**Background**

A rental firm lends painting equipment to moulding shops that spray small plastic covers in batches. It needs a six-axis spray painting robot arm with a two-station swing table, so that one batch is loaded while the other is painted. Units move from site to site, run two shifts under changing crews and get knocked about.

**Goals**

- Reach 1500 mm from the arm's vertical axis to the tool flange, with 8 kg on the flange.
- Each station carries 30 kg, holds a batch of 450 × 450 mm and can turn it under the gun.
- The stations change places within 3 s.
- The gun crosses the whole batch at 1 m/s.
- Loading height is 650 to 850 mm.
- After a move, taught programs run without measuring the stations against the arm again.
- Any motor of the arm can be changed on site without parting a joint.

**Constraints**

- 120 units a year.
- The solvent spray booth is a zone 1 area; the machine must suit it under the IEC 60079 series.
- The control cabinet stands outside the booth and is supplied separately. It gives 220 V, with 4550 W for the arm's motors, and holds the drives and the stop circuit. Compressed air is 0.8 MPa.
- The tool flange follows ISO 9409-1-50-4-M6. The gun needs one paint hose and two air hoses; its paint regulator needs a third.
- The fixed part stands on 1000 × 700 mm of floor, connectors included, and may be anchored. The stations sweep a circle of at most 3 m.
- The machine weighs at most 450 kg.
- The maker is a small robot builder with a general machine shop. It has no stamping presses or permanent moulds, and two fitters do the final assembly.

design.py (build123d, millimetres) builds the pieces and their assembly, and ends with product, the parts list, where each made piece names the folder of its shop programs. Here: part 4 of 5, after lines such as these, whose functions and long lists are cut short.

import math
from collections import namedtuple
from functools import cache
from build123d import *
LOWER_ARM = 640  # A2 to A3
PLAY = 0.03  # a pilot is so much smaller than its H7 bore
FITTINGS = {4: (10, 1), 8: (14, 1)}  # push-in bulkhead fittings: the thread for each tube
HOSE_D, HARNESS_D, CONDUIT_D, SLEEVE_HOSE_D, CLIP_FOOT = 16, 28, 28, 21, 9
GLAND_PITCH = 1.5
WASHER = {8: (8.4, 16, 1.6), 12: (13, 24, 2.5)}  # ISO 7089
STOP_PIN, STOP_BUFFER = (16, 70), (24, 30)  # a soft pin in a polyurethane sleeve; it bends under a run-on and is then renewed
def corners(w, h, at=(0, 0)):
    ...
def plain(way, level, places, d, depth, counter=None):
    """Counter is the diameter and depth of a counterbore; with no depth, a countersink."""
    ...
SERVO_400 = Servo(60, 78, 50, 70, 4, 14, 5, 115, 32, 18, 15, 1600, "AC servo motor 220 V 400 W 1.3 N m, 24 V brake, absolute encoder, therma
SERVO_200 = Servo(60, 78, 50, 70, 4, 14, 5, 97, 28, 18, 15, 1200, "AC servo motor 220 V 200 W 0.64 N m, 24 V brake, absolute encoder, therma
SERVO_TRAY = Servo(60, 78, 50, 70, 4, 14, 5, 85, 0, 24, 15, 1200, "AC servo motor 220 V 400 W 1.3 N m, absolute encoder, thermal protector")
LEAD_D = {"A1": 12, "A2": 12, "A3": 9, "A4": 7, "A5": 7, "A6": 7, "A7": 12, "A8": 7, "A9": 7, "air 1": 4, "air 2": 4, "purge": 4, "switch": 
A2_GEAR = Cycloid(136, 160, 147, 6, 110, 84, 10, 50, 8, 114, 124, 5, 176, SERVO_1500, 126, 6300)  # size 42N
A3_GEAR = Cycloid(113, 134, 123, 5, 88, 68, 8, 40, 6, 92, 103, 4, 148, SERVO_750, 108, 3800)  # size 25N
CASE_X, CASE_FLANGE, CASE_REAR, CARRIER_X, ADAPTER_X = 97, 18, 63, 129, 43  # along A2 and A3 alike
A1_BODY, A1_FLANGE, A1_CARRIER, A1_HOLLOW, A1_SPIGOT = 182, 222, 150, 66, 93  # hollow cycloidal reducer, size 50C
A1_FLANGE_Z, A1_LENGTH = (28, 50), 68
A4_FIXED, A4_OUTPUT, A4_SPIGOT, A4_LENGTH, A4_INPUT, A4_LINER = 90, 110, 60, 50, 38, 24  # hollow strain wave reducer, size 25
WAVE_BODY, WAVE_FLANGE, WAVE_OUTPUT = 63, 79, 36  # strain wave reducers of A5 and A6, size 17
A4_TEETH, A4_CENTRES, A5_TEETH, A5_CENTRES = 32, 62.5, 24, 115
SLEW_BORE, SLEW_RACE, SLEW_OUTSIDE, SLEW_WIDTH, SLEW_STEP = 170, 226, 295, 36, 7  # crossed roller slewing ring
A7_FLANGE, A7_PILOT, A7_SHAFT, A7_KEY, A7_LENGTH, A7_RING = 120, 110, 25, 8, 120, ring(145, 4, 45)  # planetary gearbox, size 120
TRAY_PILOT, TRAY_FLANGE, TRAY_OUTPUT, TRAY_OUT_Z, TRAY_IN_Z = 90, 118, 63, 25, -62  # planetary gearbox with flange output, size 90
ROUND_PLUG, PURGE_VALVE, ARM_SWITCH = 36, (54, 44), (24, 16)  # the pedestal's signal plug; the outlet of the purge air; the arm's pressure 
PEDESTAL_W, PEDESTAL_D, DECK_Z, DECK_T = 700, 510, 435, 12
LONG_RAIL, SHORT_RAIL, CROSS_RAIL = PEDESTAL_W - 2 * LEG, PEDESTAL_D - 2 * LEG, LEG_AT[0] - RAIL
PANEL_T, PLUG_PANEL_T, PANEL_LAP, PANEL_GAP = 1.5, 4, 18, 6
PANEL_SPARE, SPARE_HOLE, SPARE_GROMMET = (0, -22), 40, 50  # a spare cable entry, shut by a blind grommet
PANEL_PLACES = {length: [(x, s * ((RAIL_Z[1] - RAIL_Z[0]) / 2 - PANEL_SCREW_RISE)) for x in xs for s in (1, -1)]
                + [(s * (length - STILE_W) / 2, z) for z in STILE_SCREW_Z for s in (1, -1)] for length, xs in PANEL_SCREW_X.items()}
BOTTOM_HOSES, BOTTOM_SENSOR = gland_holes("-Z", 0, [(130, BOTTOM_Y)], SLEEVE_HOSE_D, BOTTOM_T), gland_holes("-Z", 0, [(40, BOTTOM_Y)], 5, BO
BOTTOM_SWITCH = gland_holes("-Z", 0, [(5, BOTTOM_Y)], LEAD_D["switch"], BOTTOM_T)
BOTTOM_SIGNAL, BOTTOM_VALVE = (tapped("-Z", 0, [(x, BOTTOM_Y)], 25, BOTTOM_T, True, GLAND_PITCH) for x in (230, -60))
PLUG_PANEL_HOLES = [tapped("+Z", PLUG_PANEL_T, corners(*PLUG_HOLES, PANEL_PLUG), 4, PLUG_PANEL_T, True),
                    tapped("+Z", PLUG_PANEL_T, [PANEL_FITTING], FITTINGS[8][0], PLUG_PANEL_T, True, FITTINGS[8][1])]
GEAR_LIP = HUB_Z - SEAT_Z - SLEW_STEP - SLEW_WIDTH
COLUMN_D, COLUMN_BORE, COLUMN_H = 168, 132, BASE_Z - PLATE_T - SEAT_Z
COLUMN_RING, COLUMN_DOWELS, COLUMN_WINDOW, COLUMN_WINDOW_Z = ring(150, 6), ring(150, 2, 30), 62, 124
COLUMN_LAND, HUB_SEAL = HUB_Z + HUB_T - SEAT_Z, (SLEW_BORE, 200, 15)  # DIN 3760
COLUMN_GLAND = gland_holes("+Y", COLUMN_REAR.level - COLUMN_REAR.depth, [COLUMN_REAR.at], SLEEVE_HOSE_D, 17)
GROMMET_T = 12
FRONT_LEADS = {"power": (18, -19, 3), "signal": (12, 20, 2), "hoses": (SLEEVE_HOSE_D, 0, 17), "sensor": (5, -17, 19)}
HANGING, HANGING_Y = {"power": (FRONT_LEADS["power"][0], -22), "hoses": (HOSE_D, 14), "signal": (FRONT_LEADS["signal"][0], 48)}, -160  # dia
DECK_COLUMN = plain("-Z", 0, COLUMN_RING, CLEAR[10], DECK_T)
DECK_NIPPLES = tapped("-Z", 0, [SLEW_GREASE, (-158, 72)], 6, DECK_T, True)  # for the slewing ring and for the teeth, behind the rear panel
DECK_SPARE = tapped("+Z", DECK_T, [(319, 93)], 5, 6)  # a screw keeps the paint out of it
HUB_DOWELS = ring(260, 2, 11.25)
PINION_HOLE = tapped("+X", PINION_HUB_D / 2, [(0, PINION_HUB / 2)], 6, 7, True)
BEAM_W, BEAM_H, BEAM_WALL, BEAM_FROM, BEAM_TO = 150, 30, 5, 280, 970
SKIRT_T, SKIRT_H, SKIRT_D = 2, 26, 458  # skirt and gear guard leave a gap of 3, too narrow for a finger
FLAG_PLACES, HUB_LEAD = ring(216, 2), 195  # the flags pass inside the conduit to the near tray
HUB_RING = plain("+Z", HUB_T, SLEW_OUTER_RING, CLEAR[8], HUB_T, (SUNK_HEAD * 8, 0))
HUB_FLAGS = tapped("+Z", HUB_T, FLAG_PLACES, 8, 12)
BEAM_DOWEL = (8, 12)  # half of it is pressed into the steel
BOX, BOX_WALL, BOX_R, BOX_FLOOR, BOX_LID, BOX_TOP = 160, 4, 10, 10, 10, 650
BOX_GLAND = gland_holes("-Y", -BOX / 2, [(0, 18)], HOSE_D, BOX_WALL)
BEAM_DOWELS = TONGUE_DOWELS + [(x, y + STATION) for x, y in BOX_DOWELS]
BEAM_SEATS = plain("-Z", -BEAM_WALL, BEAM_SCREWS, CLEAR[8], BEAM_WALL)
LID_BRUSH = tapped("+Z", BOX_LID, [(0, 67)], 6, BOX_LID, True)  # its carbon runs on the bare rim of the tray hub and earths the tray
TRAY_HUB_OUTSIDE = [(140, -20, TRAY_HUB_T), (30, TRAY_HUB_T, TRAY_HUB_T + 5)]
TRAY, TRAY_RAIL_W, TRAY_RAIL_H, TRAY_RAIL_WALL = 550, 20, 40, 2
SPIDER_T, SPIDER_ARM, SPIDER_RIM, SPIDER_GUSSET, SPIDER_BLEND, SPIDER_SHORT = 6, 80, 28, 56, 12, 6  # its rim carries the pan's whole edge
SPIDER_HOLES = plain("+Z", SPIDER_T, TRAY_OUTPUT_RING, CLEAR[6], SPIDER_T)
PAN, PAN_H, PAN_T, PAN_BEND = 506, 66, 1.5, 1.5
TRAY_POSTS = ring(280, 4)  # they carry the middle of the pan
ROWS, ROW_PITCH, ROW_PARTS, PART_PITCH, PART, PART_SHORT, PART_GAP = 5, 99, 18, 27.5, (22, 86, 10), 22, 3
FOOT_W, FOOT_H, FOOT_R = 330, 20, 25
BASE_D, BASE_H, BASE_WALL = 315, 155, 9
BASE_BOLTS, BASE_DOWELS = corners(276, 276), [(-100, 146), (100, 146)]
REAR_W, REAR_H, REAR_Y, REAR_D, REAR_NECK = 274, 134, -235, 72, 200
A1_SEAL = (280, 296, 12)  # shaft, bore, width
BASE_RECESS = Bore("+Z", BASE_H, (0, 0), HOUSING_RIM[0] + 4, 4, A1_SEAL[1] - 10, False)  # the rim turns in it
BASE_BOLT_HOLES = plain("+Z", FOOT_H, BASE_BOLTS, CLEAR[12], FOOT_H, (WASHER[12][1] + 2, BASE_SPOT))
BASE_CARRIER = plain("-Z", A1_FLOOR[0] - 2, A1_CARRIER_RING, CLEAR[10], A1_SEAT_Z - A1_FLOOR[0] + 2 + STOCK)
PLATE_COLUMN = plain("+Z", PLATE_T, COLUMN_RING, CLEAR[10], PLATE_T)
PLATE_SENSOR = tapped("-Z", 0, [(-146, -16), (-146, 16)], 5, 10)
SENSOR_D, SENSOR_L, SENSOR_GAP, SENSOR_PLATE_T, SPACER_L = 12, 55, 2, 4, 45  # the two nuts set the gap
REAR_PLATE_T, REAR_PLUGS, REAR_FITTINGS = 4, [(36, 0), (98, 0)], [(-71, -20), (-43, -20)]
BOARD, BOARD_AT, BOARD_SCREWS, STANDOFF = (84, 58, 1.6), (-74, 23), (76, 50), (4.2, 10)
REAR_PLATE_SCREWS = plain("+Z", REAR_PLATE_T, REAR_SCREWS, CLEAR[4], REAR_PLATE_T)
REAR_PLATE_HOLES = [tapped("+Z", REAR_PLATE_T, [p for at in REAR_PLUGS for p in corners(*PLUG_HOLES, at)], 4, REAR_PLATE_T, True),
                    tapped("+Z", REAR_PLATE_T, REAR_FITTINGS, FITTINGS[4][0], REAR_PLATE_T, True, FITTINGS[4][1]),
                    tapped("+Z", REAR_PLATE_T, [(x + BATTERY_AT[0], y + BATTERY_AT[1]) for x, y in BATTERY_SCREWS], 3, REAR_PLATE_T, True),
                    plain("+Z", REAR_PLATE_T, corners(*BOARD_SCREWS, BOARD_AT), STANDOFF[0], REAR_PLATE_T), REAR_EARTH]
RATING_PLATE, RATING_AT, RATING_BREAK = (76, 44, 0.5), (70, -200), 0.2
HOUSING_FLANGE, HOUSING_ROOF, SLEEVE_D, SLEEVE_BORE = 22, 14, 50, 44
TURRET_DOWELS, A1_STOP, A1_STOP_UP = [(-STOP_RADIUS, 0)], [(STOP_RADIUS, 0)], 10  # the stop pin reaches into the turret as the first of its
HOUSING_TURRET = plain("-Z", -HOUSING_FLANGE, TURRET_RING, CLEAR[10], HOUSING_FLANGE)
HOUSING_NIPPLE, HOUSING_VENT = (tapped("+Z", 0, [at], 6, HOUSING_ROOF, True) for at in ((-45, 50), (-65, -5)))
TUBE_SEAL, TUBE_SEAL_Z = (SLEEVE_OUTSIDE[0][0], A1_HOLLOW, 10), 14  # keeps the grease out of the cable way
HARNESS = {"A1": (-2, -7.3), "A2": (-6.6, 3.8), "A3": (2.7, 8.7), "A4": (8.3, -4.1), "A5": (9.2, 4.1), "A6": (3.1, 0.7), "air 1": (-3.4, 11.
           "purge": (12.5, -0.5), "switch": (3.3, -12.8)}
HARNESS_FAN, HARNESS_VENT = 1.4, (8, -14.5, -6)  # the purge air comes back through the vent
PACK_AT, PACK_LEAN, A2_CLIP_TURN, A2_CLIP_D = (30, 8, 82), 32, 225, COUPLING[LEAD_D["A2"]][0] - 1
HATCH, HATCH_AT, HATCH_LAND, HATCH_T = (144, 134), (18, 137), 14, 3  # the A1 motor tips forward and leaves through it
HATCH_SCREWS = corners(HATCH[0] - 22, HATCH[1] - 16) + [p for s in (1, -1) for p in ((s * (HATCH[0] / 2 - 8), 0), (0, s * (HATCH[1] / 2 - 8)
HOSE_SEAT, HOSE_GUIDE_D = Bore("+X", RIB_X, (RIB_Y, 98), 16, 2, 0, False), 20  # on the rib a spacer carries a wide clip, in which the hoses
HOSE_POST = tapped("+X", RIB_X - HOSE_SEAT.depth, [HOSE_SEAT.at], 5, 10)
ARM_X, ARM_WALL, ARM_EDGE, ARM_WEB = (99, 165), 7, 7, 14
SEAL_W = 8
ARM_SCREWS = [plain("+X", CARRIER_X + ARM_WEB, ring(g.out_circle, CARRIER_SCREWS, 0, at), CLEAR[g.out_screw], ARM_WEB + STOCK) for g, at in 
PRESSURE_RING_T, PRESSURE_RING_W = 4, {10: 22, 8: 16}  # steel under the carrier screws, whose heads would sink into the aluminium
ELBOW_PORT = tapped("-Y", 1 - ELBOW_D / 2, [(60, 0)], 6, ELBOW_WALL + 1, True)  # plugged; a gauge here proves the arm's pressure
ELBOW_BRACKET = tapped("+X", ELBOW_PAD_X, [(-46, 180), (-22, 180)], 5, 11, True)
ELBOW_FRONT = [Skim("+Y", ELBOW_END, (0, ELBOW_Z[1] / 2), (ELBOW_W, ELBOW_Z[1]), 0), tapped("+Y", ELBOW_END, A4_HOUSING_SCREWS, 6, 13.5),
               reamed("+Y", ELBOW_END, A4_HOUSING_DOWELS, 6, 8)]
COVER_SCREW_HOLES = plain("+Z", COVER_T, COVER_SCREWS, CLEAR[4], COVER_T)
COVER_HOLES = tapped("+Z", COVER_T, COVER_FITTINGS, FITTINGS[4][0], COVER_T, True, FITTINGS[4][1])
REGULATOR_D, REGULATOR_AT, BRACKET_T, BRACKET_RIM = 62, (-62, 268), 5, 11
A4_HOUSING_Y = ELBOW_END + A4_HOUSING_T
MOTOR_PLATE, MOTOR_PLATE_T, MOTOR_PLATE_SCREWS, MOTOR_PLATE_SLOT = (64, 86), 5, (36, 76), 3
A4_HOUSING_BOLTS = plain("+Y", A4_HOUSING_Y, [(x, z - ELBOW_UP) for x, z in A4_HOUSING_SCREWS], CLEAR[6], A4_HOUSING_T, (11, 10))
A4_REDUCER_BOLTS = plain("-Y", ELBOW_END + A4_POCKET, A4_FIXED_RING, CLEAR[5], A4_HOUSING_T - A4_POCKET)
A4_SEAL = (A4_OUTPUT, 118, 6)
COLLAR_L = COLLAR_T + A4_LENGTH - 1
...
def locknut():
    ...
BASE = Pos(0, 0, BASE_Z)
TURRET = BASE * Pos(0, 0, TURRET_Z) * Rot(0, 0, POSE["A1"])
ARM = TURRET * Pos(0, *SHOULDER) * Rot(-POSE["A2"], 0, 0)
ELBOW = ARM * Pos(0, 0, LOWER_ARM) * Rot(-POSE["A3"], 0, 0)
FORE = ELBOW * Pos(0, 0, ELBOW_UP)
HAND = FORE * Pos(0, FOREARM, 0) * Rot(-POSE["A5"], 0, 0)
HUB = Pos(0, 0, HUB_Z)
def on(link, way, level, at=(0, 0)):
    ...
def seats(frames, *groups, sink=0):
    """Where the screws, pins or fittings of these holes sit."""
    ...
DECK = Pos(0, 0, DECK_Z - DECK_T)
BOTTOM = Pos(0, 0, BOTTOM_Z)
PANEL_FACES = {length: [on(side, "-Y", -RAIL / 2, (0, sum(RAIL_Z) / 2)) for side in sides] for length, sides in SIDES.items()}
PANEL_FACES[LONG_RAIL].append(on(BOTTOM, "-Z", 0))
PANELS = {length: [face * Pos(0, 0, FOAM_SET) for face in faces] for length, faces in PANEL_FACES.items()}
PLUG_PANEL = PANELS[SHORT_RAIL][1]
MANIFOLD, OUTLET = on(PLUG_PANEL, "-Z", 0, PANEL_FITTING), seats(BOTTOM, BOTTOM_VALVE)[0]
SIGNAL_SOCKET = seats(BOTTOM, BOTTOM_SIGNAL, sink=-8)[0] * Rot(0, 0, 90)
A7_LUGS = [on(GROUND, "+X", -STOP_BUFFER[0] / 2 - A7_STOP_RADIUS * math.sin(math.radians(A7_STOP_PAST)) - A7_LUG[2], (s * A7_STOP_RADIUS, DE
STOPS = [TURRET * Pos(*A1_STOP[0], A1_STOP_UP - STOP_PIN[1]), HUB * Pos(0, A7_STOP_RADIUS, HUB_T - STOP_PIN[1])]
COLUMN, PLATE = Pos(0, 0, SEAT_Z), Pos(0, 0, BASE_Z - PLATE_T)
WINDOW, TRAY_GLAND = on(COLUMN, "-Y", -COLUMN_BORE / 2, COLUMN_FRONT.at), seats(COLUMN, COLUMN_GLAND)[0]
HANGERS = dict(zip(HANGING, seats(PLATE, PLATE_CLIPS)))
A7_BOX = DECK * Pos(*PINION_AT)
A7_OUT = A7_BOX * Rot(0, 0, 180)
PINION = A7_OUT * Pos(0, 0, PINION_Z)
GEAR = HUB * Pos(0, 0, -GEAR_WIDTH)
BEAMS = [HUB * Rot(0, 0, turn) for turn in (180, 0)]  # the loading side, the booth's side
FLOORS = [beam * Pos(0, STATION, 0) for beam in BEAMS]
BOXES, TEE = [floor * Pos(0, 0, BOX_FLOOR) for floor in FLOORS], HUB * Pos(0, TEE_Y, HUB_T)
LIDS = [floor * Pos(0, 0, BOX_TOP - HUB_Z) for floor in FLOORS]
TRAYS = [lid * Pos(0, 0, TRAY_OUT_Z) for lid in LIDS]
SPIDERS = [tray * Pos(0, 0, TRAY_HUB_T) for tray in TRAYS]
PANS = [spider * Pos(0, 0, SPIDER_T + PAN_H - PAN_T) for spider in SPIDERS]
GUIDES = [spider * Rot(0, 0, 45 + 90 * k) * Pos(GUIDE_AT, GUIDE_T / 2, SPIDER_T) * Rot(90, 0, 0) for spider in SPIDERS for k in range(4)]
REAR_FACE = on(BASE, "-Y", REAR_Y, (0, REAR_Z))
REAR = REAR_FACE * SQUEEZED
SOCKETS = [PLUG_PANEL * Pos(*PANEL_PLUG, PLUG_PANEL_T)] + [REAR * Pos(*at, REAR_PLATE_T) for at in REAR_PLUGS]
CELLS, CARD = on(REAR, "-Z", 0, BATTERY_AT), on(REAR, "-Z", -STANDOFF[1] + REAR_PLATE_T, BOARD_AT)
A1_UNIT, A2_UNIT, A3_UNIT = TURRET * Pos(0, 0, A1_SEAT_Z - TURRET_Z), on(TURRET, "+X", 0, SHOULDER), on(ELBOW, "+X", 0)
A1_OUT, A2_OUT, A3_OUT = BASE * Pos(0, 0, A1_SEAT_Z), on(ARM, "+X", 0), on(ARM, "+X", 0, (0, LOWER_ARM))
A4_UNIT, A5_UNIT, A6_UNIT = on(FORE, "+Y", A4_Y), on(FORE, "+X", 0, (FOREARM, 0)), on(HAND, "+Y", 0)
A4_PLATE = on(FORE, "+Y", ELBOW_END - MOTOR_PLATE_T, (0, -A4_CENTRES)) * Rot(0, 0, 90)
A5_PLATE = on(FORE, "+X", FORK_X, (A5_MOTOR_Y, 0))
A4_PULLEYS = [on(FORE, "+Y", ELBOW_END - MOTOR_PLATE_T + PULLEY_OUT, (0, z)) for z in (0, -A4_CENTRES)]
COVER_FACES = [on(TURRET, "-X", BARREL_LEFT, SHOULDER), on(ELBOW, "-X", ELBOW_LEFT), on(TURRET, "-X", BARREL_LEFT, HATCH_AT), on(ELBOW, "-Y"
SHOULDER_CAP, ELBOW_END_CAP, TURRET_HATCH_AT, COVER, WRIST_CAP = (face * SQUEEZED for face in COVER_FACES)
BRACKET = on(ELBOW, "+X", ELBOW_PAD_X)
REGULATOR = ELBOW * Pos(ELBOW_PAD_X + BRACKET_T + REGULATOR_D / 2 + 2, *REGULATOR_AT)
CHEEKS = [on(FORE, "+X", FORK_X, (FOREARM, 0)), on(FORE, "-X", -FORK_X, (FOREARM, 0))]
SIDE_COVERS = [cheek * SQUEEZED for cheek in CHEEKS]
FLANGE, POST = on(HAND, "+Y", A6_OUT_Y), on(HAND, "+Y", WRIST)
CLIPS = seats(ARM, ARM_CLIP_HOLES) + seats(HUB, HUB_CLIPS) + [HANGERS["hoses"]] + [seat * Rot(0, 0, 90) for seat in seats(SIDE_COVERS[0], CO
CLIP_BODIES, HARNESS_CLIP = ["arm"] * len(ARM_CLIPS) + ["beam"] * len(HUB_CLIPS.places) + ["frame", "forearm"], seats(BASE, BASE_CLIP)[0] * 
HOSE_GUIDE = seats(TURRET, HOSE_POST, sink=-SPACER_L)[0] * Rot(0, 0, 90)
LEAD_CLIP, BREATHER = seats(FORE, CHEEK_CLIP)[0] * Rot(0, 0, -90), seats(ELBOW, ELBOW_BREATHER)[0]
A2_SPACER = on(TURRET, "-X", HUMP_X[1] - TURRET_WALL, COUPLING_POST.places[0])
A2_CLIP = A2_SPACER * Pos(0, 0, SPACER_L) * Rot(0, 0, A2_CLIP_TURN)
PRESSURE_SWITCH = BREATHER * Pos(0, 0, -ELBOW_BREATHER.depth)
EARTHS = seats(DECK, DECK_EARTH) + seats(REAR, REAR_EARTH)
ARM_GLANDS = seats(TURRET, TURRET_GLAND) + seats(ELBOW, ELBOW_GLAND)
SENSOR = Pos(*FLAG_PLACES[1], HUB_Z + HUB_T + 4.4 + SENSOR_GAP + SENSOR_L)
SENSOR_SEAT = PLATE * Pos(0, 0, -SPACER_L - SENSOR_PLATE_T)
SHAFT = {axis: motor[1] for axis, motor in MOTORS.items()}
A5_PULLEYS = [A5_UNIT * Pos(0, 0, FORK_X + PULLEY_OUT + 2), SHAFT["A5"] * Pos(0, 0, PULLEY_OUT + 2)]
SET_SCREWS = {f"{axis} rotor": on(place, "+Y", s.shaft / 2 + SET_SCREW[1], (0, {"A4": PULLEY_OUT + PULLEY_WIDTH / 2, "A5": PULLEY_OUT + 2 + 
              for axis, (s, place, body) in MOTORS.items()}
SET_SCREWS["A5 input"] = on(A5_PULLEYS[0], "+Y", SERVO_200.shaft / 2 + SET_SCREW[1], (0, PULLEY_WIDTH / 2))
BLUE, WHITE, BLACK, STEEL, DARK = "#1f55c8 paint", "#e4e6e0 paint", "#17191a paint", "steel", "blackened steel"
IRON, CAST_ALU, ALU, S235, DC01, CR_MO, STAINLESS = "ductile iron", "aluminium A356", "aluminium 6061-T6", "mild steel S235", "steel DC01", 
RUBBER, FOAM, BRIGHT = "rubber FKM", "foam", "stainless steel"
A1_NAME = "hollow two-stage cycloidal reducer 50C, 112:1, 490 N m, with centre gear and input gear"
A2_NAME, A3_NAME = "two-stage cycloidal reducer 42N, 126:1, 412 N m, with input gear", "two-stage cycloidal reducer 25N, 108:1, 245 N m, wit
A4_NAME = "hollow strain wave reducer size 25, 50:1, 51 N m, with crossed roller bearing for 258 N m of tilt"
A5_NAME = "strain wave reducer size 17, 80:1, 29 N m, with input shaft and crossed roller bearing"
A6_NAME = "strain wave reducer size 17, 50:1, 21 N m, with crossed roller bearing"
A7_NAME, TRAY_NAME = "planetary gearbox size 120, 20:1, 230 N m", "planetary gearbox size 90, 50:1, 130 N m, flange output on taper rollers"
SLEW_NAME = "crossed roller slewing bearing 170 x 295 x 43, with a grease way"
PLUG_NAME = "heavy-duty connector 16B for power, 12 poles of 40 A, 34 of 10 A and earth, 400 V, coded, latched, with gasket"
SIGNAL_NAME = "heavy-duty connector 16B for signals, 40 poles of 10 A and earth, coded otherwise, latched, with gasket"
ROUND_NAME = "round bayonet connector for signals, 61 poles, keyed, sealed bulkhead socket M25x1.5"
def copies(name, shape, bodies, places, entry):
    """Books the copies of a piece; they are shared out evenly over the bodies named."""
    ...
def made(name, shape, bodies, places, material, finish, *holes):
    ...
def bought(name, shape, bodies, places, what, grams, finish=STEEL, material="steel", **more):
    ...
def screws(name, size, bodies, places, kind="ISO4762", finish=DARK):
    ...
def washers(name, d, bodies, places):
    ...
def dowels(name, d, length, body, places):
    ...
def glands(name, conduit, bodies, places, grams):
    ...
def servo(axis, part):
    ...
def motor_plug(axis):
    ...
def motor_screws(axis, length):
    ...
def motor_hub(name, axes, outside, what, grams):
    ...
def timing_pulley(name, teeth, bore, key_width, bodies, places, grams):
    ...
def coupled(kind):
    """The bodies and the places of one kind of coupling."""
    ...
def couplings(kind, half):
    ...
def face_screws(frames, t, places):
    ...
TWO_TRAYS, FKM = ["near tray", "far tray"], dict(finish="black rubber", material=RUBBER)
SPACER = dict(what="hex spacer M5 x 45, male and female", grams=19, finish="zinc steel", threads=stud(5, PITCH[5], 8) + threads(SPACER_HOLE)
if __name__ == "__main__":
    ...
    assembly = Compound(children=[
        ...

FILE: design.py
        *made("Bottom", make_bottom(), "frame", BOTTOM, S235, BLACK),  # Bottom
        *made("Stop lug", make_stop_lug(), "frame", A7_LUGS, S235, BLACK),  # Stop lug
        *made("Long gasket", make_long_gasket(), "frame", PANEL_FACES[LONG_RAIL], FOAM, "black rubber"),  # Long gasket
        *made("Short gasket", make_short_gasket(), "frame", PANEL_FACES[SHORT_RAIL], FOAM, "black rubber"),  # Short gasket
        *made("Long panel", make_long_panel(), "frame", PANELS[LONG_RAIL], DC01, BLACK),  # Long panel
        *made("Short panel", make_short_panel(), "frame", PANELS[SHORT_RAIL][0], DC01, BLACK),  # Short panel
        *made("Plug panel", make_plug_panel(), "frame", PLUG_PANEL, DC01, BLACK),  # Plug panel
        *bought("Blind grommet", blind_grommet(), "frame", PLUG_PANEL * Pos(*PANEL_SPARE), "blind grommet for a hole of 40 in 4 thick", 12, **FKM),  # Blind grommet
        *screws("Deck screw", (5, 5), "frame", seats(DECK, DECK_SPARE), "ISO7380", BRIGHT),  # Deck screw
        *screws("Panel screw", (4, 12), "frame", face_screws(PANELS[LONG_RAIL], PANEL_T, PANEL_PLACES[LONG_RAIL]) + face_screws(PANELS[SHORT_RAIL][0], PANEL_T, PANEL_PLACES[SHORT_RAIL])
                + face_screws(PLUG_PANEL, PLUG_PANEL_T, PANEL_PLACES[SHORT_RAIL]), "ISO7380"),  # Panel screw
        *bought("Socket", socket(1), "frame", SOCKETS[:2], PLUG_NAME, 260, "#9a9d9c paint", "aluminium"),  # Socket
        *bought("Plug", plug(1), "frame", SOCKETS[:2], PLUG_NAME, 270, "#a9acab paint", "aluminium"),  # Plug
        *bought("Plug gland", plug_gland(), "frame", SOCKETS[:2], PLUG_NAME, 60, "nickel", "brass"),  # Plug gland
        *bought("Signal socket", socket(-1), "frame", SOCKETS[2], SIGNAL_NAME, 260, "#9a9d9c paint", "aluminium"),  # Signal socket
        *bought("Signal plug", plug(-1), "frame", SOCKETS[2], SIGNAL_NAME, 270, "#a9acab paint", "aluminium"),  # Signal plug
        *bought("Signal gland", plug_gland(), "frame", SOCKETS[2], SIGNAL_NAME, 60, "nickel", "brass"),  # Signal gland
        *bought("Round socket", round_socket(ROUND_PLUG, (BOTTOM_SIGNAL.d, -8 - GLAND_STUD, -8), (ROUND_PLUG, -8, 0)), "frame", SIGNAL_SOCKET, ROUND_NAME, 45, "nickel", "aluminium",
                threads=[{"male": True, "d": BOTTOM_SIGNAL.d, "pitch": GLAND_PITCH, "from": (0, 0, -8), "to": (0, 0, -8 - GLAND_STUD)}]),  # Round socket
        *bought("Round plug", angled_plug(ROUND_PLUG), "frame", SIGNAL_SOCKET, ROUND_NAME, 110, "nickel", "aluminium"),  # Round plug
        *bought("Earth washer", round_part([(11, 0, 1)], [(6.4, 0, 1)], lead=0.1), "frame", EARTHS, "toothed lock washer DIN 6798 A6.4", 0.5, "zinc steel"),  # Earth washer
        *bought("Earth lug", earth_lug(), "frame", [seat * Pos(0, 0, 1) for seat in EARTHS], "earth ring terminal M6, 4 mm2", 2, "tin", "copper"),  # Earth lug
        *screws("Earth stud", (6, 8), "frame", EARTHS[0] * Pos(0, 0, 2), finish="zinc steel"),  # Earth stud
        *screws("Plate earth stud", (6, 6), "frame", EARTHS[1] * Pos(0, 0, 2), finish="zinc steel"),  # Plate earth stud
        *screws("Socket screw", (4, 8), "frame", seats(SOCKETS, SOCKET_HOLES), finish=BRIGHT),  # Socket screw
        *bought("Air inlet", air_fitting(8), "frame", seats(PLUG_PANEL, PLUG_PANEL_HOLES[1]), "push-in bulkhead union M14x1 for tube 8, 1 MPa", 28, "nickel", "brass", threads=stud(*FITTINGS[8], 12)),  # Air inlet
        *bought("Purge manifold", manifold(), "frame", MANIFOLD, "push-in distributor M14x1 to three tubes 4", 40, "aluminium", "aluminium", threads=threads(MANIFOLD_HOLE)),  # Purge manifold
        *bought("Purge valve", purge_valve(), "frame", OUTLET, "purge outlet valve M25x1.5, opens at 1 kPa, with spark arrester, flow switch and pressure switch 0.25 kPa, Ex ia", 240,
                "aluminium", "aluminium", threads=stud(BOTTOM_VALVE.d, GLAND_PITCH, GLAND_STUD)),  # Purge valve
        *glands("Hose gland", SLEEVE_HOSE_D, "frame", seats(BOTTOM, BOTTOM_HOSES), 22),  # Hose gland
        *glands("Sensor gland", 5, "frame", seats(BOTTOM, BOTTOM_SENSOR), 6),  # Sensor gland
        *glands("Switch gland", LEAD_D["switch"], "frame", seats(BOTTOM, BOTTOM_SWITCH), 6),  # Switch gland
        *bought("Air fitting", air_fitting(4), ["frame", "elbow"], seats(REAR, REAR_PLATE_HOLES[1]) + seats(COVER, COVER_HOLES),
                "push-in bulkhead union M10x1 for tube 4, 1 MPa", 15, "nickel", "brass", threads=stud(*FITTINGS[4], 12)),  # Air fitting

        *made("Column", make_column(), "frame", COLUMN, S235, WHITE),  # Column
        *screws("Column foot screw", (10, 25), "frame", seats(DECK, DECK_COLUMN)),  # Column foot screw
        *dowels("Column dowel", 10, 20, "frame", [on(COLUMN, way, level, at) * Pos(0, 0, -10) for way, level in (("-Z", 0), ("+Z", COLUMN_H)) for at in COLUMN_DOWELS]),  # Column dowel
        *bought("Front grommet", grommet(COLUMN_WINDOW, FRONT_LEADS.values()), "frame", WINDOW, "split multi-cable grommet 62, four holes", 35, **FKM),  # Front grommet
        *bought("Column gland", angled_gland(SLEEVE_HOSE_D), "frame", TRAY_GLAND, "angled gland M32x1.5 for conduit 21, swivelling, with locking claws and sealing washer", 40, "black plastic", "PA6",
                threads=stud(COLUMN_GLAND.d, GLAND_PITCH, GLAND_STUD)),  # Column gland

        *bought("Slewing inner ring", round_part([(SLEW_RACE, 0, 18), (SLEW_RACE + 8, 18, 26), (SLEW_RACE, 26, SLEW_WIDTH)], [(SLEW_BORE, 0, SLEW_WIDTH)], SLEW_INNER_HOLES, *SLEW_GREASE_WAY),
                "frame", COLUMN, SLEW_NAME, 4600),  # Slewing inner ring
        *bought("Slewing outer ring", round_part([(SLEW_OUTSIDE - PLAY, SLEW_STEP, SLEW_STEP + SLEW_WIDTH)], [(SLEW_RACE + 0.1, SLEW_STEP, 17.95), (SLEW_RACE + 8.1, 17.95, 26.05),
                (SLEW_RACE + 0.1, 26.05, SLEW_STEP + SLEW_WIDTH)], SLEW_OUTER_HOLES), "beam", COLUMN, SLEW_NAME, 7400, threads=threads(SLEW_OUTER_HOLES)),  # Slewing outer ring
        *screws("Slewing screw", (8, 35), "frame", seats(COLUMN, SLEW_INNER_HOLES)),  # Slewing screw
        *bought("A7 gearbox", a7_case(), "frame", A7_BOX, A7_NAME, 5200, "aluminium", threads=threads(*A7_CASE_HOLES)),  # A7 gearbox
        *bought("A7 gearbox shaft", a7_output(), "A7 pinion", A7_OUT, A7_NAME, 2300),  # A7 gearbox shaft
        *motor_hub("A7 sun", ["A7"], [(35, 6, 44), (18, 44, 72)], A7_NAME, 250),  # A7 sun
        *screws("A7 gearbox screw", (8, 25), "frame", seats(A7_BOX, A7_CASE_HOLES[0])),  # A7 gearbox screw
        *servo("A7", "stator"),  # A7 stator
        *servo("A7", "brake"),  # A7 brake
        *servo("A7", "encoder"),  # A7 encoder
        *servo("A7", "rotor"),  # A7 rotor
        *motor_plug("A7"),  # A7 plug
        *motor_screws("A7", 20),  # A7 motor screw
        *made("Pinion", make_pinion(), "A7 pinion", PINION, CR_MO, DARK),  # Pinion
        *screws("Pinion screw", (6, 6), "A7 pinion", on(PINION, "+X", A7_SHAFT / 2 + 0.4 * A7_KEY + 6, PINION_HOLE.places[0]), "ISO4026"),  # Pinion screw
        *made("Large gear", make_large_gear(), "beam", GEAR, CR_MO, DARK),  # Large gear
        *made("Hub", make_hub(), "beam", HUB, S235, WHITE),  # Hub
        *made("Skirt", make_skirt(), "beam", HUB * Pos(0, 0, -SKIRT_H), DC01, WHITE),  # Skirt
        *copies("Gear guard", make_skirt(), "frame", Pos(0, 0, DECK_Z), {"folder": "skirt", "material": DC01, "finish": BLACK}),  # Gear guard
        *bought("Guard lip", guard_lip(), "frame", Pos(0, 0, DECK_Z + SKIRT_H), "self-adhesive lip strip 20 x 2, 1450 long", 60, **FKM),  # Guard lip
        *bought("Hub seal", lip_seal(*HUB_SEAL), "beam", on(HUB, "-Z", HUB_SEAL[2]), "lip seal DIN 3760 170 x 200 x 15", 150, **FKM),  # Hub seal
        *bought("Grease nozzle", grease_nozzle(), "frame", Pos(*DECK_NIPPLES.places[1], DECK_Z), "grease nozzle M6 x 44, side outlet", 8, "brass", "brass", threads=stud(6, 1, 5)),  # Grease nozzle
        *dowels("Stop pin", *STOP_PIN, ["turret", "beam"], STOPS),  # Stop pin
        *bought("Stop buffer", round_part([(STOP_BUFFER[0], 2, 2 + STOP_BUFFER[1])], [(STOP_PIN[0] - 0.3, 2, 2 + STOP_BUFFER[1])]), ["turret", "beam"], STOPS,
                "polyurethane sleeve 24 x 16 x 30, 90 Shore A", 9, "black rubber", "rubber PU"),  # Stop buffer
        *bought("Conduit tee", conduit_tee(), "beam", TEE, "conduit tee 21 to two of 16, sealed, with foot", 45, "#d9dcd8 plastic", "PA6"),  # Conduit tee
        *screws("Tee screw", (4, 10), "beam", seats(TEE, TEE_HOLES), "ISO7380", BRIGHT),  # Tee screw
        *dowels("Hub dowel", 8, 24, "beam", [HUB * Pos(*at, 1 - GEAR_LIP) for at in HUB_DOWELS]),  # Hub dowel
        *screws("Hub screw", (8, 45), "beam", seats(HUB, HUB_RING), "ISO10642"),  # Hub screw
        *screws("Home flag", (8, 10), "beam", seats(HUB, HUB_FLAGS), "ISO7380", STEEL),  # Home flag
        *made("Beam", make_beam(), "beam", BEAMS, "aluminium 6063-T6", "#6f726e paint"),  # Beam
        *bought("Beam plug", tube_plug(), "beam", [on(beam, way, y, (0, -BEAM_H / 2)) for beam in BEAMS for way, y in (("-Y", BEAM_FROM), ("+Y", BEAM_TO))],
                "ribbed tube plug 150 x 30", 20, "black plastic", "LDPE"),  # Beam plug
        *dowels("Beam dowel", *BEAM_DOWEL, "beam", [beam * Pos(*at, -BEAM_DOWEL[1] / 2) for beam in BEAMS for at in BEAM_DOWELS]),  # Beam dowel
        *washers("Beam washer", 8, "beam", seats(BEAMS, BEAM_SEATS)),  # Beam washer
        *screws("Beam screw", (8, 16), "beam", seats(BEAMS, BEAM_SEATS, sink=-WASHER[8][2])),  # Beam screw
        *made("Station floor", make_station_floor(), "beam", FLOORS, S235, BLACK),  # Station floor
        *made("Station box", make_station_box(), "beam", BOXES, S235, BLACK),  # Station box
        *glands("Station gland", HOSE_D, "beam", seats(BOXES, BOX_GLAND), 14),  # Station gland
        *made("Station lid", make_station_lid(), "beam", [lid * Pos(0, 0, -BOX_LID) for lid in LIDS], S235, BLACK),  # Station lid
        *bought("Earth brush", round_part([(6, -BOX_LID, 0), (8, 0, 2.5), (4, 2.5, TRAY_OUT_Z + TRAY_HUB_OUTSIDE[0][1])], lead=0.3), "beam", [lid * Pos(*LID_BRUSH.places[0]) for lid in LIDS],
                "sprung carbon earthing brush M6, drawn pressed in by 1.5", 4, "brass", "brass", threads=stud(6, 1, BOX_LID)),  # Earth brush
        *bought("Tray gearbox", round_part([(84, TRAY_IN_Z, -40), (TRAY_PILOT - PLAY, -40, 0), (TRAY_FLANGE, 0, 8), (TRAY_PILOT, 8, 18)],
                [(SERVO_TRAY.pilot, TRAY_IN_Z, TRAY_IN_Z + 4), (27, TRAY_IN_Z + 4, -24), (76.1, -24, 6), (TRAY_OUTPUT + 0.1, 6, 18)], *TRAY_CASE_HOLES),
                "beam", LIDS, TRAY_NAME, 2300, "aluminium", threads=threads(*TRAY_CASE_HOLES)),  # Tray gearbox
        *bought("Tray spindle", round_part([(76, -23.9, 5.9), (TRAY_OUTPUT - PLAY, 5.9, TRAY_OUT_Z)], [(12.2, -23.9, -8)], TRAY_OUTPUT_HOLES),
                TWO_TRAYS, LIDS, TRAY_NAME, 1400, threads=threads(TRAY_OUTPUT_HOLES)),  # Tray spindle
        *motor_hub("Tray sun", ["A8", "A9"], [(26, 5, 36), (12, 36, 52)], TRAY_NAME, 100),  # Tray sun
        *screws("Tray gearbox screw", (5, 16), "beam", seats(LIDS, TRAY_CASE_HOLES[0])),  # Tray gearbox screw
        *servo("A8", "stator"),  # A8 stator
        *servo("A8", "encoder"),  # A8 encoder
        *servo("A8", "rotor"),  # A8 rotor
        *motor_plug("A8"),  # A8 plug
        *motor_screws("A8", 16),  # A8 motor screw
        *servo("A9", "stator"),  # A9 stator
        *servo("A9", "encoder"),  # A9 encoder
        *servo("A9", "rotor"),  # A9 rotor
        *motor_plug("A9"),  # A9 plug
        *motor_screws("A9", 16),  # A9 motor screw
        *made("Tray hub", make_tray_hub(), TWO_TRAYS, TRAYS, ALU, "black anodised aluminium"),  # Tray hub
        *made("Spider", make_spider(), TWO_TRAYS, SPIDERS, S235, BLACK),  # Spider
        *made("Tray rail", make_tray_rail(), TWO_TRAYS, [f * Rot(0, 0, 90 * k) * Pos(0, (TRAY - TRAY_RAIL_W) / 2, SPIDER_T + TRAY_RAIL_H / 2) for f in SPIDERS for k in range(4)], S235, BLACK),  # Tray rail
        *made("Tray post", make_tray_post(), TWO_TRAYS, [f * Pos(*at, SPIDER_T) for f in SPIDERS for at in TRAY_POSTS], S235, BLACK),  # Tray post
        *made("Pan guide", make_pan_guide(), TWO_TRAYS, GUIDES, S235, BLACK),  # Pan guide
        *screws("Spider screw", (6, 25), TWO_TRAYS, seats(SPIDERS, SPIDER_HOLES)),  # Spider screw
        *made("Part tray", make_part_tray(), TWO_TRAYS, PANS, DC01, BLACK),  # Part tray
        *bought("Bare parts", workpieces(), "near tray", [PANS[0] * Pos(0, y, PAN_T) for x, y in pan_slots()[:ROWS]], "row of moulded covers, to be painted", 110, "white plastic", "ABS", prop=True),  # Bare parts
        *bought("Painted parts", workpieces(), "far tray", [PANS[1] * Pos(0, y, PAN_T) for x, y in pan_slots()[:ROWS]], "row of moulded covers, painted", 110, "#4a4e4e plastic", "ABS", prop=True),  # Painted parts
        *made("Mounting plate", make_mounting_plate(), "frame", PLATE, S235, WHITE),  # Mounting plate
        *screws("Column head screw", (10, 35), "frame", seats(PLATE, PLATE_COLUMN)),  # Column head screw
        *bought("Power clip", hose_clip(HANGING["power"][0]), "frame", HANGERS["power"], "P-clip 18", 7, BRIGHT, BRIGHT),  # Power clip
        *bought("Signal clip", hose_clip(HANGING["signal"][0]), "frame", HANGERS["signal"], "P-clip 12", 5, BRIGHT, BRIGHT),  # Signal clip
        *screws("Cable clip screw", (4, 8), "frame", [HANGERS[lead] * Pos(0, 0, 1) for lead in ("power", "signal")], "ISO7380", BRIGHT),  # Cable clip screw
        *bought("Sensor spacer", spacer(), "frame", seats(PLATE, PLATE_SENSOR), **SPACER),  # Sensor spacer
        *made("Sensor plate", make_sensor_plate(), "frame", SENSOR_SEAT, S235, WHITE),  # Sensor plate
        *screws("Sensor plate screw", (5, 12), "frame", seats(SENSOR_SEAT, PLATE_SENSOR)),  # Sensor plate screw
        *bought("Home sensor", round_part([(SENSOR_D, -SENSOR_L, 0)]), "frame", SENSOR, "inductive proximity switch M12x1, range 4, NAMUR 8.2 V 3 mA, Ex ia", 30, "nickel", "brass", threads=stud(SENSOR_D, 1, SENSOR_L)),  # Home sensor
        *copies("Sensor nut", locknut(), "frame", [SENSOR_SEAT * Pos(*FLAG_PLACES[1], z) for z in (-6, SENSOR_PLATE_T)], {"bought": "ISO4035 M12x1"}),  # Sensor nut

        *made("Base", make_base(), "frame", BASE, IRON, BLUE),  # Base
        *dowels("Base dowel", 10, 24, "frame", [BASE * Pos(*at, -12) for at in BASE_DOWELS]),  # Base dowel
        *washers("Base washer", 12, "frame", seats(BASE, BASE_BOLT_HOLES)),  # Base washer
        *screws("Base screw", (12, 40), "frame", seats(BASE, BASE_BOLT_HOLES, sink=-WASHER[12][2]), finish=STEEL),  # Base screw
        *made("Connector gasket", make_connector_gasket(), "frame", REAR_FACE, RUBBER, "black rubber"),  # Connector gasket
        *made("Connector plate", make_connector_plate(), "frame", REAR, STAINLESS, "stainless steel"),  # Connector plate
        *screws("Connector plate screw", (4, 12), "frame", seats(REAR, REAR_PLATE_SCREWS), "ISO7380", BRIGHT),  # Connector plate screw
        *made("Rating plate", make_rating_plate(), "frame", BASE * Pos(*RATING_AT, FOOT_H + REAR_H), "aluminium 5052-H32", "aluminium"),  # Rating plate
        *copies("Standoff", round_part([(STANDOFF[0], 0, STANDOFF[1])], [(3, 0, STANDOFF[1])], lead=0.1), "frame",
                [on(REAR, "-Z", REAR_PLATE_T, at) for at in corners(*BOARD_SCREWS, BOARD_AT)], {"bought": "STANDOFF M3x10"}),  # Standoff
        *made("Battery board", make_battery_board(), "frame", CARD, "FR4", "green plastic"),  # Battery board
        *screws("Board screw", (3, 6), "frame", face_screws(CARD, BOARD[2], corners(*BOARD_SCREWS)), finish=STEEL),  # Board screw
        *bought("Battery pack", battery_pack(), "frame", CELLS, "encoder battery box 3.6 V, two ER14505 cells", 60, "black plastic", "ABS"),  # Battery pack
        *screws("Battery screw", (3, 5), "frame", seats(CELLS, BATTERY_HOLES), finish=STEEL),  # Battery screw
        *bought("A1 seal", lip_seal(*A1_SEAL), "frame", BASE * Pos(0, 0, BASE_H - BASE_RECESS.depth - A1_SEAL[2]), "lip seal 280 x 296 x 12", 90, **FKM),  # A1 seal
        *bought("A1 carrier", round_part([(A1_SPIGOT - PLAY, -5, 0), (A1_CARRIER, 0, 24), (A1_CARRIER + 8, 24, 40), (A1_CARRIER, 40, 58), (128, 58, A1_LENGTH)], 
                [(A1_HOLLOW, -5, 43.95), (A1_HOLLOW + 10.1, 43.95, 56.05), (A1_HOLLOW, 56.05, A1_LENGTH)], A1_CARRIER_HOLES),
                "frame", A1_OUT, A1_NAME, 8100, threads=threads(A1_CARRIER_HOLES)),  # A1 carrier
        *bought("A1 case", round_part([(A1_BODY, 4, A1_FLANGE_Z[0]), (A1_FLANGE, *A1_FLANGE_Z), (A1_BODY - PLAY, A1_FLANGE_Z[1], 60)],
                [(A1_CARRIER + 0.1, 4, 23.95), (A1_CARRIER + 8.1, 23.95, 40.05), (A1_CARRIER + 0.1, 40.05, 60)], A1_CASE_HOLES), "turret", A1_UNIT, A1_NAME, 6500, DARK),  # A1 case
        *bought("A1 centre gear", round_part([(A1_HOLLOW - 0.1, 30, 44), (A1_HOLLOW + 10, 44, 56), (A1_HOLLOW - 0.1, 56, A1_LENGTH + 0.1), (129.8, A1_LENGTH + 0.1, 82)], [(SLEEVE_D + 2, 30, 82)]), "A1 centre gear", A1_UNIT, A1_NAME, 1500),  # A1 centre gear
        *motor_hub("A1 input gear", ["A1"], [(30, 6, 36)], A1_NAME, 100),  # A1 input gear
        *screws("A1 carrier screw", (10, 30), "frame", seats(BASE, BASE_CARRIER)),  # A1 carrier screw
        *screws("A1 case screw", (10, 35), "turret", seats(A1_UNIT, A1_CASE_HOLES)),  # A1 case screw
        *made("Gear housing", make_gear_housing(), "turret", TURRET, IRON, "cast iron"),  # Gear housing
        *made("Cable sleeve", make_cable_sleeve(), "turret", TURRET, "steel C45", DARK),  # Cable sleeve
        *bought("A1 tube seal", lip_seal(*TUBE_SEAL), "frame", on(A1_OUT, "-Z", TUBE_SEAL_Z), "lip seal 48 x 66 x 10", 22, **FKM),  # A1 tube seal
        *bought("Harness grommet", grommet(SLEEVE_BORE, [HARNESS_VENT] + [(LEAD_D[lead], HARNESS_FAN * x, HARNESS_FAN * y) for lead, (x, y) in HARNESS.items()]),
                "turret", TURRET * Pos(0, 0, 2 - GROMMET_T), "split multi-cable grommet 44, eleven holes", 18, **FKM),  # Harness grommet
        *bought("Harness clip", hose_clip(HARNESS_D), "frame", HARNESS_CLIP, "P-clip 28", 10, BRIGHT, BRIGHT),  # Harness clip
        *screws("Harness clip screw", (4, 8), "frame", HARNESS_CLIP * Pos(0, 0, 1), "ISO7380"),  # Harness clip screw
        *servo("A1", "stator"),  # A1 stator
        *servo("A1", "brake"),  # A1 brake
        *servo("A1", "encoder"),  # A1 encoder
        *servo("A1", "rotor"),  # A1 rotor
        *motor_plug("A1"),  # A1 plug
        *motor_screws("A1", 20),  # A1 motor screw
        *bought("Grease nipple", round_part([(6, -6, 0), (9, 0, 4), (4.5, 4, 8), (6.5, 8, 12)]), ["turret", "arm", "arm", "frame", "frame"],
                seats(TURRET, HOUSING_NIPPLE) + seats([A2_OUT, A3_OUT], cycloid_holes(A2_GEAR)[4]) + seats(DECK, DECK_NIPPLES), "grease nipple DIN 71412 M6", 3, "zinc steel", threads=stud(6, 1, 6)),  # Grease nipple
        *bought("Grease plug", screw_plug(), ["turret", "arm", "arm"], seats(TURRET, HOUSING_VENT) + seats([A2_OUT, A3_OUT], cycloid_holes(A2_GEAR)[5]),
                "screw plug M6 with sealing ring", 3, "zinc steel", threads=stud(6, 1, 6)),  # Grease plug
        *bought("Gauge plug", screw_plug(), "elbow", seats(ELBOW, ELBOW_PORT), "screw plug M6 with sealing ring, stainless", 3, BRIGHT, BRIGHT, threads=stud(6, 1, 6)),  # Gauge plug
        *bought("Arm pressure switch", arm_switch(), "elbow", PRESSURE_SWITCH, "differential pressure switch 0.25 kPa, opens on a fall, reference port M6, 8.2 V 3 mA, Ex ia", 25,
                "black plastic", "PA6", threads=threads(SWITCH_HOLE)),  # Arm pressure switch
        *bought("Breather", breather(), "elbow", BREATHER, "breather screw M6 x 14 with sintered filter and sealing ring", 8, BRIGHT, BRIGHT, threads=stud(6, 1, BREATHER_L)),  # Breather
        *couplings("A2 lead", "socket"),  # A2 lead socket
        *couplings("A2 lead", "plug"),  # A2 lead plug
        *couplings("A3 lead", "socket"),  # A3 lead socket
        *couplings("A3 lead", "plug"),  # A3 lead plug
        *couplings("Lead", "socket"),  # Lead socket
        *couplings("Lead", "plug"),  # Lead plug
        *couplings("Switch lead", "socket"),  # Switch lead socket
        *couplings("Switch lead", "plug"),  # Switch lead plug
        *bought("Tube union", tube_union(), *coupled("Tube"), "straight push-in union for tube 4, 1 MPa", 3, "black plastic", "acetal (POM)"),  # Tube union

        *made("Turret", make_turret(), "turret", TURRET, IRON, BLUE),  # Turret
        *dowels("Turret dowel", 8, 24, "turret", [TURRET * Pos(*at, -12) for at in TURRET_DOWELS]),  # Turret dowel
        *screws("Turret screw", (10, 40), "turret", seats(TURRET, HOUSING_TURRET)),  # Turret screw
        *bought("Guide spacer", spacer(), "turret", seats(TURRET, HOSE_POST), **SPACER),  # Guide spacer
        *bought("Hose guide", hose_clip(HOSE_GUIDE_D, 5), "turret", HOSE_GUIDE, "P-clip 20, lined with PTFE", 8, BRIGHT, BRIGHT),  # Hose guide
        *screws("Guide screw", (5, 8), "turret", HOSE_GUIDE * Pos(0, 0, 1), "ISO7380", BRIGHT),  # Guide screw
        *bought("Coupling spacer", spacer(), "turret", A2_SPACER, **SPACER),  # Coupling spacer
        *bought("Coupling clip", hose_clip(A2_CLIP_D, 5), "turret", A2_CLIP, "P-clip 24", 9, BRIGHT, BRIGHT),  # Coupling clip
        *screws("Coupling clip screw", (5, 8), "turret", A2_CLIP * Pos(0, 0, 1), "ISO7380"),  # Coupling clip screw
        *made("Hatch gasket", make_hatch_gasket(), "turret", COVER_FACES[2], RUBBER, "black rubber"),  # Hatch gasket
        *made("Hatch", make_hatch(), "turret", TURRET_HATCH_AT, "aluminium 5052-H32", BLUE),  # Hatch
        *screws("Hatch screw", (4, 10), "turret", face_screws(TURRET_HATCH_AT, HATCH_T, HATCH_SCREWS), "ISO7380"),  # Hatch screw
        *made("Shoulder gasket", make_shoulder_gasket(), "turret", COVER_FACES[0], RUBBER, "black rubber"),  # Shoulder gasket
        *made("Shoulder cap", make_shoulder_cap(), "turret", SHOULDER_CAP, ALU, BLUE),  # Shoulder cap
        *screws("Shoulder cap screw", (5, 16), "turret", seats(SHOULDER_CAP, A2_CAP[2])),  # Shoulder cap screw
        *glands("Conduit gland", CONDUIT_D, ["turret", "elbow"], ARM_GLANDS, 40),  # Conduit gland
        *bought("A2 case", cycloid_case(A2_GEAR), "turret", A2_UNIT, A2_NAME, 2600, DARK, threads=threads(*cycloid_holes(A2_GEAR)[:2])),  # A2 case
        *bought("A2 carrier", cycloid_carrier(A2_GEAR), "arm", A2_OUT, A2_NAME, 3700, threads=threads(*cycloid_holes(A2_GEAR)[2:])),  # A2 carrier
        *motor_hub("A2 input gear", ["A2"], CYCLOID_INPUT, A2_NAME, 180),  # A2 input gear
        *screws("A2 case screw", (6, 30), "turret", seats(A2_UNIT, cycloid_holes(A2_GEAR)[0])),  # A2 case screw
        *made("Shoulder adapter", make_shoulder_adapter(), "turret", A2_UNIT * Pos(0, 0, ADAPTER_X), "steel C45", DARK),  # Shoulder adapter
        *copies("A2 O ring", o_ring(111), "turret", A2_UNIT * Pos(0, 0, CASE_REAR + O_GROOVE[2] + O_GROOVE[0] / 2), {"bought": "ORING 111x2", **FKM}),  # A2 O ring
        *screws("A2 adapter screw", (5, 30), "turret", seats(A2_UNIT * Pos(0, 0, ADAPTER_X), adapter_sizes(A2_GEAR)[2][0])),  # A2 adapter screw
        *servo("A2", "stator"),  # A2 stator
        *servo("A2", "brake"),  # A2 brake
        *servo("A2", "encoder"),  # A2 encoder
        *servo("A2", "rotor"),  # A2 rotor
        *motor_plug("A2"),  # A2 plug
        *motor_screws("A2", 16),  # A2 motor screw

        *made("Lower arm", make_lower_arm(), "arm", ARM, CAST_ALU, BLUE),  # Lower arm
        *bought("A2 seal", lip_seal(A2_GEAR.flange, A2_GEAR.seal, SEAL_W), "arm", on(ARM, "-X", ARM_X[0] + SEAL_W + 1), "lip seal 160 x 176 x 8", 40, **FKM),  # A2 seal
        *bought("A3 seal", lip_seal(A3_GEAR.flange, A3_GEAR.seal, SEAL_W), "arm", on(ARM, "-X", ARM_X[0] + SEAL_W + 1, (0, LOWER_ARM)), "lip seal 134 x 148 x 8", 30, **FKM),  # A3 seal
        *dowels("A2 dowel", 8, 20, "arm", seats(A2_OUT, cycloid_holes(A2_GEAR)[3], sink=10)),  # A2 dowel
        *dowels("A3 dowel", 6, 20, "arm", seats(A3_OUT, cycloid_holes(A3_GEAR)[3], sink=10)),  # A3 dowel
        *made("Shoulder ring", make_shoulder_ring(), "arm", on(ARM, "+X", CARRIER_X + ARM_WEB), "steel C45", DARK),  # Shoulder ring
        *made("Elbow ring", make_elbow_ring(), "arm", on(ARM, "+X", CARRIER_X + ARM_WEB, (0, LOWER_ARM)), "steel C45", DARK),  # Elbow ring
        *screws("A2 carrier screw", (10, 35), "arm", seats(ARM, ARM_SCREWS[0], sink=-PRESSURE_RING_T)),  # A2 carrier screw
        *screws("A3 carrier screw", (8, 35), "arm", seats(ARM, ARM_SCREWS[1], sink=-PRESSURE_RING_T)),  # A3 carrier screw
        *bought("Hose clip", hose_clip(HOSE_D), CLIP_BODIES, CLIPS, "P-clip 16", 6, BRIGHT, BRIGHT),  # Hose clip
        *screws("Clip screw", (4, 8), CLIP_BODIES, [clip * Pos(0, 0, 1) for clip in CLIPS], "ISO7380", BRIGHT),  # Clip screw

        *made("Elbow", make_elbow(), "elbow", ELBOW, CAST_ALU, BLUE),  # Elbow
        *bought("A3 case", cycloid_case(A3_GEAR), "elbow", A3_UNIT, A3_NAME, 1600, DARK, threads=threads(*cycloid_holes(A3_GEAR)[:2])),  # A3 case
        *bought("A3 carrier", cycloid_carrier(A3_GEAR), "arm", A3_OUT, A3_NAME, 2200, threads=threads(*cycloid_holes(A3_GEAR)[2:])),  # A3 carrier
        *motor_hub("A3 input gear", ["A3"], CYCLOID_INPUT, A3_NAME, 180),  # A3 input gear
        *screws("A3 case screw", (5, 30), "elbow", seats(A3_UNIT, cycloid_holes(A3_GEAR)[0])),  # A3 case screw
        *made("Elbow adapter", make_elbow_adapter(), "elbow", A3_UNIT * Pos(0, 0, ADAPTER_X), "steel C45", DARK),  # Elbow adapter
        *copies("A3 O ring", o_ring(89), "elbow", A3_UNIT * Pos(0, 0, CASE_REAR + O_GROOVE[2] + O_GROOVE[0] / 2), {"bought": "ORING 89x2", **FKM}),  # A3 O ring
        *screws("A3 adapter screw", (4, 30), "elbow", seats(A3_UNIT * Pos(0, 0, ADAPTER_X), adapter_sizes(A3_GEAR)[2][0])),  # A3 adapter screw
        *servo("A3", "stator"),  # A3 stator
        *servo("A3", "brake"),  # A3 brake
        *servo("A3", "encoder"),  # A3 encoder
        *servo("A3", "rotor"),  # A3 rotor
        *motor_plug("A3"),  # A3 plug
        *motor_screws("A3", 16),  # A3 motor screw
        *made("Elbow gasket", make_elbow_gasket(), "elbow", COVER_FACES[1], RUBBER, "black rubber"),  # Elbow gasket
        *made("Elbow cap", make_elbow_cap(), "elbow", ELBOW_END_CAP, ALU, BLUE),  # Elbow cap
        *screws("Elbow cap screw", (5, 16), "elbow", seats(ELBOW_END_CAP, A3_CAP[2])),  # Elbow cap screw
        *made("Cover gasket", make_cover_gasket(), "elbow", COVER_FACES[3], RUBBER, "black rubber"),  # Cover gasket
        *made("Elbow cover", make_elbow_cover(), "elbow", COVER, ALU, BLUE),  # Elbow cover
        *screws("Elbow cover screw", (4, 14), "elbow", seats(COVER, COVER_SCREW_HOLES), "ISO7380", BLUE),  # Elbow cover screw
        *made("Regulator bracket", make_regulator_bracket(), "elbow", BRACKET, STAINLESS, "stainless steel"),  # Regulator bracket
        *bought("Paint regulator", regulator(), "elbow", REGULATOR, "air-piloted paint regulator, 1 MPa", 520, "chrome", "stainless steel", threads=threads(REGULATOR_HOLES)),  # Paint regulator
        *screws("Bracket screw", (5, 14), "elbow", face_screws(BRACKET, BRACKET_T, ELBOW_BRACKET.places), finish=BRIGHT),  # Bracket screw

        *screws("Regulator screw", (5, 12), "elbow", seats(REGULATOR, REGULATOR_HOLES, sink=-BRACKET_T), finish=BRIGHT),  # Regulator screw
        *made("A4 housing", make_a4_housing(), "elbow", FORE, ALU, BLUE),  # A4 housing
        *screws("A4 housing screw", (6, 40), "elbow", seats(FORE, A4_HOUSING_BOLTS)),  # A4 housing screw
        *dowels("A4 housing dowel", 6, 16, "elbow", seats(ELBOW, ELBOW_FRONT[2], sink=8)),  # A4 housing dowel
        *made("Collar", make_collar(), "elbow", on(FORE, "+Y", A4_HOUSING_Y), ALU, BLUE),  # Collar
        *bought("A4 seal", lip_seal(*A4_SEAL), "elbow", on(FORE, "+Y", A4_HOUSING_Y + COLLAR_L - A4_SEAL[2]), "lip seal 110 x 118 x 6", 12, **FKM),  # A4 seal
        *bought("A4 case", round_part([(A4_SPIGOT - PLAY, -9, 0), (A4_FIXED, 0, 23.9)], [(A4_INPUT + 0.1, -9, 6), (45.1, 6, 23.9)], A4_FIXED_HOLES),
                "elbow", A4_UNIT, A4_NAME, 700, threads=threads(A4_FIXED_HOLES)),  # A4 case
        *bought("A4 output", a4_output(), "forearm", A4_UNIT, A4_NAME, 1050, DARK),  # A4 output
        *bought("A4 wave generator", round_part([(A4_INPUT, A4_INPUT_END, 6.05), (45, 6.05, 43.9)], [(A4_LINER + 5, A4_INPUT_END, 43.9)], A4_INPUT_HOLES, lead=0.3),
                "A4 input", A4_UNIT, A4_NAME, 350, threads=threads(A4_INPUT_HOLES)),  # A4 wave generator
        *screws("A4 case screw", (5, 20), "elbow", seats(FORE, A4_REDUCER_BOLTS)),  # A4 case screw
        *screws("A4 output screw", (4, 35), "forearm", seats(A4_UNIT, A4_OUTPUT_HOLES)),  # A4 output screw
        *made("Motor plate", make_motor_plate(), ["elbow", "forearm"], [A4_PLATE, A5_PLATE], S235, "zinc steel"),  # Motor plate
        *screws("Motor plate screw", (4, 12), ["elbow", "forearm"], seats(A4_PLATE, plain("-Z", 0, corners(*MOTOR_PLATE_SCREWS), 0, 0))
                + face_screws(A5_PLATE, MOTOR_PLATE_T, corners(*MOTOR_PLATE_SCREWS))),  # Motor plate screw
        *servo("A4", "stator"),  # A4 stator
        *servo("A4", "brake"),  # A4 brake
        *servo("A4", "encoder"),  # A4 encoder
        *servo("A4", "rotor"),  # A4 rotor
        *motor_plug("A4"),  # A4 plug
        *motor_screws("A4", 12),  # A4 motor screw
        *timing_pulley("A4 motor pulley", A4_TEETH, SERVO_400.shaft, SERVO_400.key, "A4 rotor", SHAFT["A4"] * Pos(0, 0, PULLEY_OUT), 75),  # A4 motor pulley
        *bought("A4 hollow pulley", hollow_pulley(), "A4 input", A4_PULLEYS[0], f"timing pulley HTD 5M, {A4_TEETH} teeth, stepped bore {A4_INPUT}, with six holes for the hollow shaft of a size 25",
                40, "aluminium", "aluminium"),  # A4 hollow pulley
        *screws("A4 pulley screw", (3, 10), "A4 input", seats(A4_PULLEYS[0], A4_PULLEY_HOLES)),  # A4 pulley screw
        *bought("A4 belt", belt(A4_TEETH, A4_CENTRES), "elbow", A4_PULLEYS[0] * Rot(0, 0, 90), "timing belt HTD 285-5M-9", 10, "black rubber", "rubber CR"),  # A4 belt

        *made("Forearm", make_forearm(), "forearm", FORE, CAST_ALU, BLUE),  # Forearm
        *bought("A5 case", round_part([(WAVE_BODY - PLAY, FORK_GAP / 2 + 1, FORK_X), (WAVE_FLANGE, FORK_X, FORK_X + 8), (50, FORK_X + 8, FORK_X + 12)],
                [(A5_SEAL[1], FORK_GAP / 2 + 1, 49.5), (WAVE_OUTPUT + 0.1, 49.5, 50), (46.1, 50, 62), (SERVO_200.shaft + 0.1, 62, FORK_X + 12)], A5_CASE_HOLES), "forearm", A5_UNIT, A5_NAME, 450, DARK),  # A5 case
        *bought("A5 output", round_part([(WAVE_OUTPUT - PLAY, A5_OUT_X, 50.05), (46, 50.05, 56)], (), A5_OUTPUT_HOLES), "wrist", on(HAND, "+X", 0), A5_NAME, 180, threads=threads(A5_OUTPUT_HOLES)),  # A5 output
        *bought("A5 seal", lip_seal(*A5_SEAL), "forearm", on(A5_UNIT, "-Z", FORK_GAP / 2 + 1 + A5_SEAL[2]), "lip seal 36 x 44 x 4", 3, **FKM),  # A5 seal
        *bought("A5 wave generator", a5_input(), "A5 input", A5_UNIT, A5_NAME, 110),  # A5 wave generator
        *screws("A5 case screw", (4, 16), "forearm", seats(A5_UNIT, A5_CASE_HOLES)),  # A5 case screw
        *screws("A5 output screw", (4, 12), "wrist", seats(HAND, BODY_A5_SCREWS)),  # A5 output screw
        *servo("A5", "stator"),  # A5 stator
        *servo("A5", "brake"),  # A5 brake
        *servo("A5", "encoder"),  # A5 encoder
        *servo("A5", "rotor"),  # A5 rotor
        *motor_plug("A5"),  # A5 plug
        *motor_screws("A5", 12),  # A5 motor screw
        *timing_pulley("A5 pulley", A5_TEETH, SERVO_200.shaft, SERVO_200.key, ["A5 input", "A5 rotor"], A5_PULLEYS, 40),  # A5 pulley
        *bought("A5 belt", belt(A5_TEETH, A5_CENTRES), "forearm", A5_PULLEYS[0] * Rot(0, 0, 180), "timing belt HTD 350-5M-9", 13, "black rubber", "rubber CR"),  # A5 belt
        *made("Stub", make_stub(), "forearm", CHEEKS[1], "steel C45", DARK),  # Stub
        *screws("Stub screw", (4, 12), "forearm", seats(CHEEKS[1], STUB_HOLES)),  # Stub screw
        *bought("Lead clip", hose_clip(COIL_CLIP_D), "forearm", LEAD_CLIP, "P-clip 15", 5, BRIGHT, BRIGHT),  # Lead clip
        *screws("Lead clip screw", (4, 8), "forearm", LEAD_CLIP * Pos(0, 0, 1), "ISO7380"),  # Lead clip screw
        *copies("A5 bearing inner", round_part([(28.8, 0, BEARING[2])], [(BEARING[0], 0, BEARING[2])], lead=0.3), "forearm", on(HAND, "+X", 1 - BODY_W / 2), {"bought": "BEARING 6805"}),  # A5 bearing inner
        *copies("A5 bearing outer", round_part([(BEARING[1], 0, BEARING[2])], [(28.86, 0, BEARING[2])], lead=0.3), "wrist", on(HAND, "+X", 1 - BODY_W / 2), {"bought": "BEARING 6805"}),  # A5 bearing outer
        *made("Side gasket", make_side_gasket(), "forearm", CHEEKS, RUBBER, "black rubber"),  # Side gasket
        *made("Belt cover", make_belt_cover(), "forearm", SIDE_COVERS[0], ALU, BLUE),  # Belt cover
        *screws("Belt cover screw", (3, 30), "forearm", seats(SIDE_COVERS[0], SIDE_HOLES[BELT_COVER_H])),  # Belt cover screw
        *made("Cable cover", make_cable_cover(), "forearm", SIDE_COVERS[1], ALU, BLUE),  # Cable cover
        *screws("Cable cover screw", (3, 20), "forearm", seats(SIDE_COVERS[1], SIDE_HOLES[CABLE_COVER_H])),  # Cable cover screw

        *made("Wrist body", make_wrist_body(), "wrist", HAND, ALU, BLUE),  # Wrist body
        *made("Wrist gasket", make_wrist_gasket(), "wrist", COVER_FACES[4], RUBBER, "black rubber"),  # Wrist gasket
        *made("Wrist cap", make_wrist_cap(), "wrist", WRIST_CAP, ALU, BLUE),  # Wrist cap
        *screws("Wrist cap screw", (3, 10), "wrist", face_screws(WRIST_CAP, WRIST_CAP_T, WRIST_CAP_SCREWS), "ISO7380"),  # Wrist cap screw
        *servo("A6", "stator"),  # A6 stator
        *servo("A6", "brake"),  # A6 brake
        *servo("A6", "encoder"),  # A6 encoder
        *servo("A6", "rotor"),  # A6 rotor
        *motor_plug("A6"),  # A6 plug
        *motor_screws("A6", 16),  # A6 motor screw
        *bought("A6 case", round_part([(SERVO_200.pilot - PLAY, A6_Y - 3, A6_Y), (WAVE_FLANGE, A6_Y, A6_Y + 14), (WAVE_BODY, A6_Y + 14, A6_Y + 32)],
                [(42, A6_Y - 3, A6_Y + 21), (46.1, A6_Y + 21, A6_Y + 30), (WAVE_OUTPUT + 0.1, A6_Y + 30, A6_Y + 32)], A6_CASE_HOLES, lead=0.3), "wrist", A6_UNIT, A6_NAME, 430, DARK),  # A6 case
        *bought("A6 output", round_part([(41.9, A6_Y + 6, A6_Y + 21.05), (46, A6_Y + 21.05, A6_Y + 29.95), (WAVE_OUTPUT - PLAY, A6_Y + 29.95, A6_OUT_Y)],
                [(40, A6_Y + 6, A6_Y + 20.5)], A6_OUTPUT_HOLES, lead=0.3), "flange", A6_UNIT, A6_NAME, 170, threads=threads(A6_OUTPUT_HOLES)),  # A6 output
        *motor_hub("A6 wave generator", ["A6"], [(26, 9, 18), (39.9, 18, 32)], A6_NAME, 80),  # A6 wave generator
        *screws("Set screw", SET_SCREW, list(SET_SCREWS), list(SET_SCREWS.values()), "ISO4026"),  # Set screw
        *screws("A6 case screw", (4, 20), "wrist", seats(A6_UNIT, A6_CASE_HOLES)),  # A6 case screw
        *bought("A6 seal", lip_seal(*A6_SEAL), "wrist", on(HAND, "-Y", BODY_Y[1]), "lip seal DIN 3760 60 x 80 x 8", 22, **FKM),  # A6 seal
        *made("Tool flange", make_tool_flange(), "flange", FLANGE, "steel C45", "nickel"),  # Tool flange
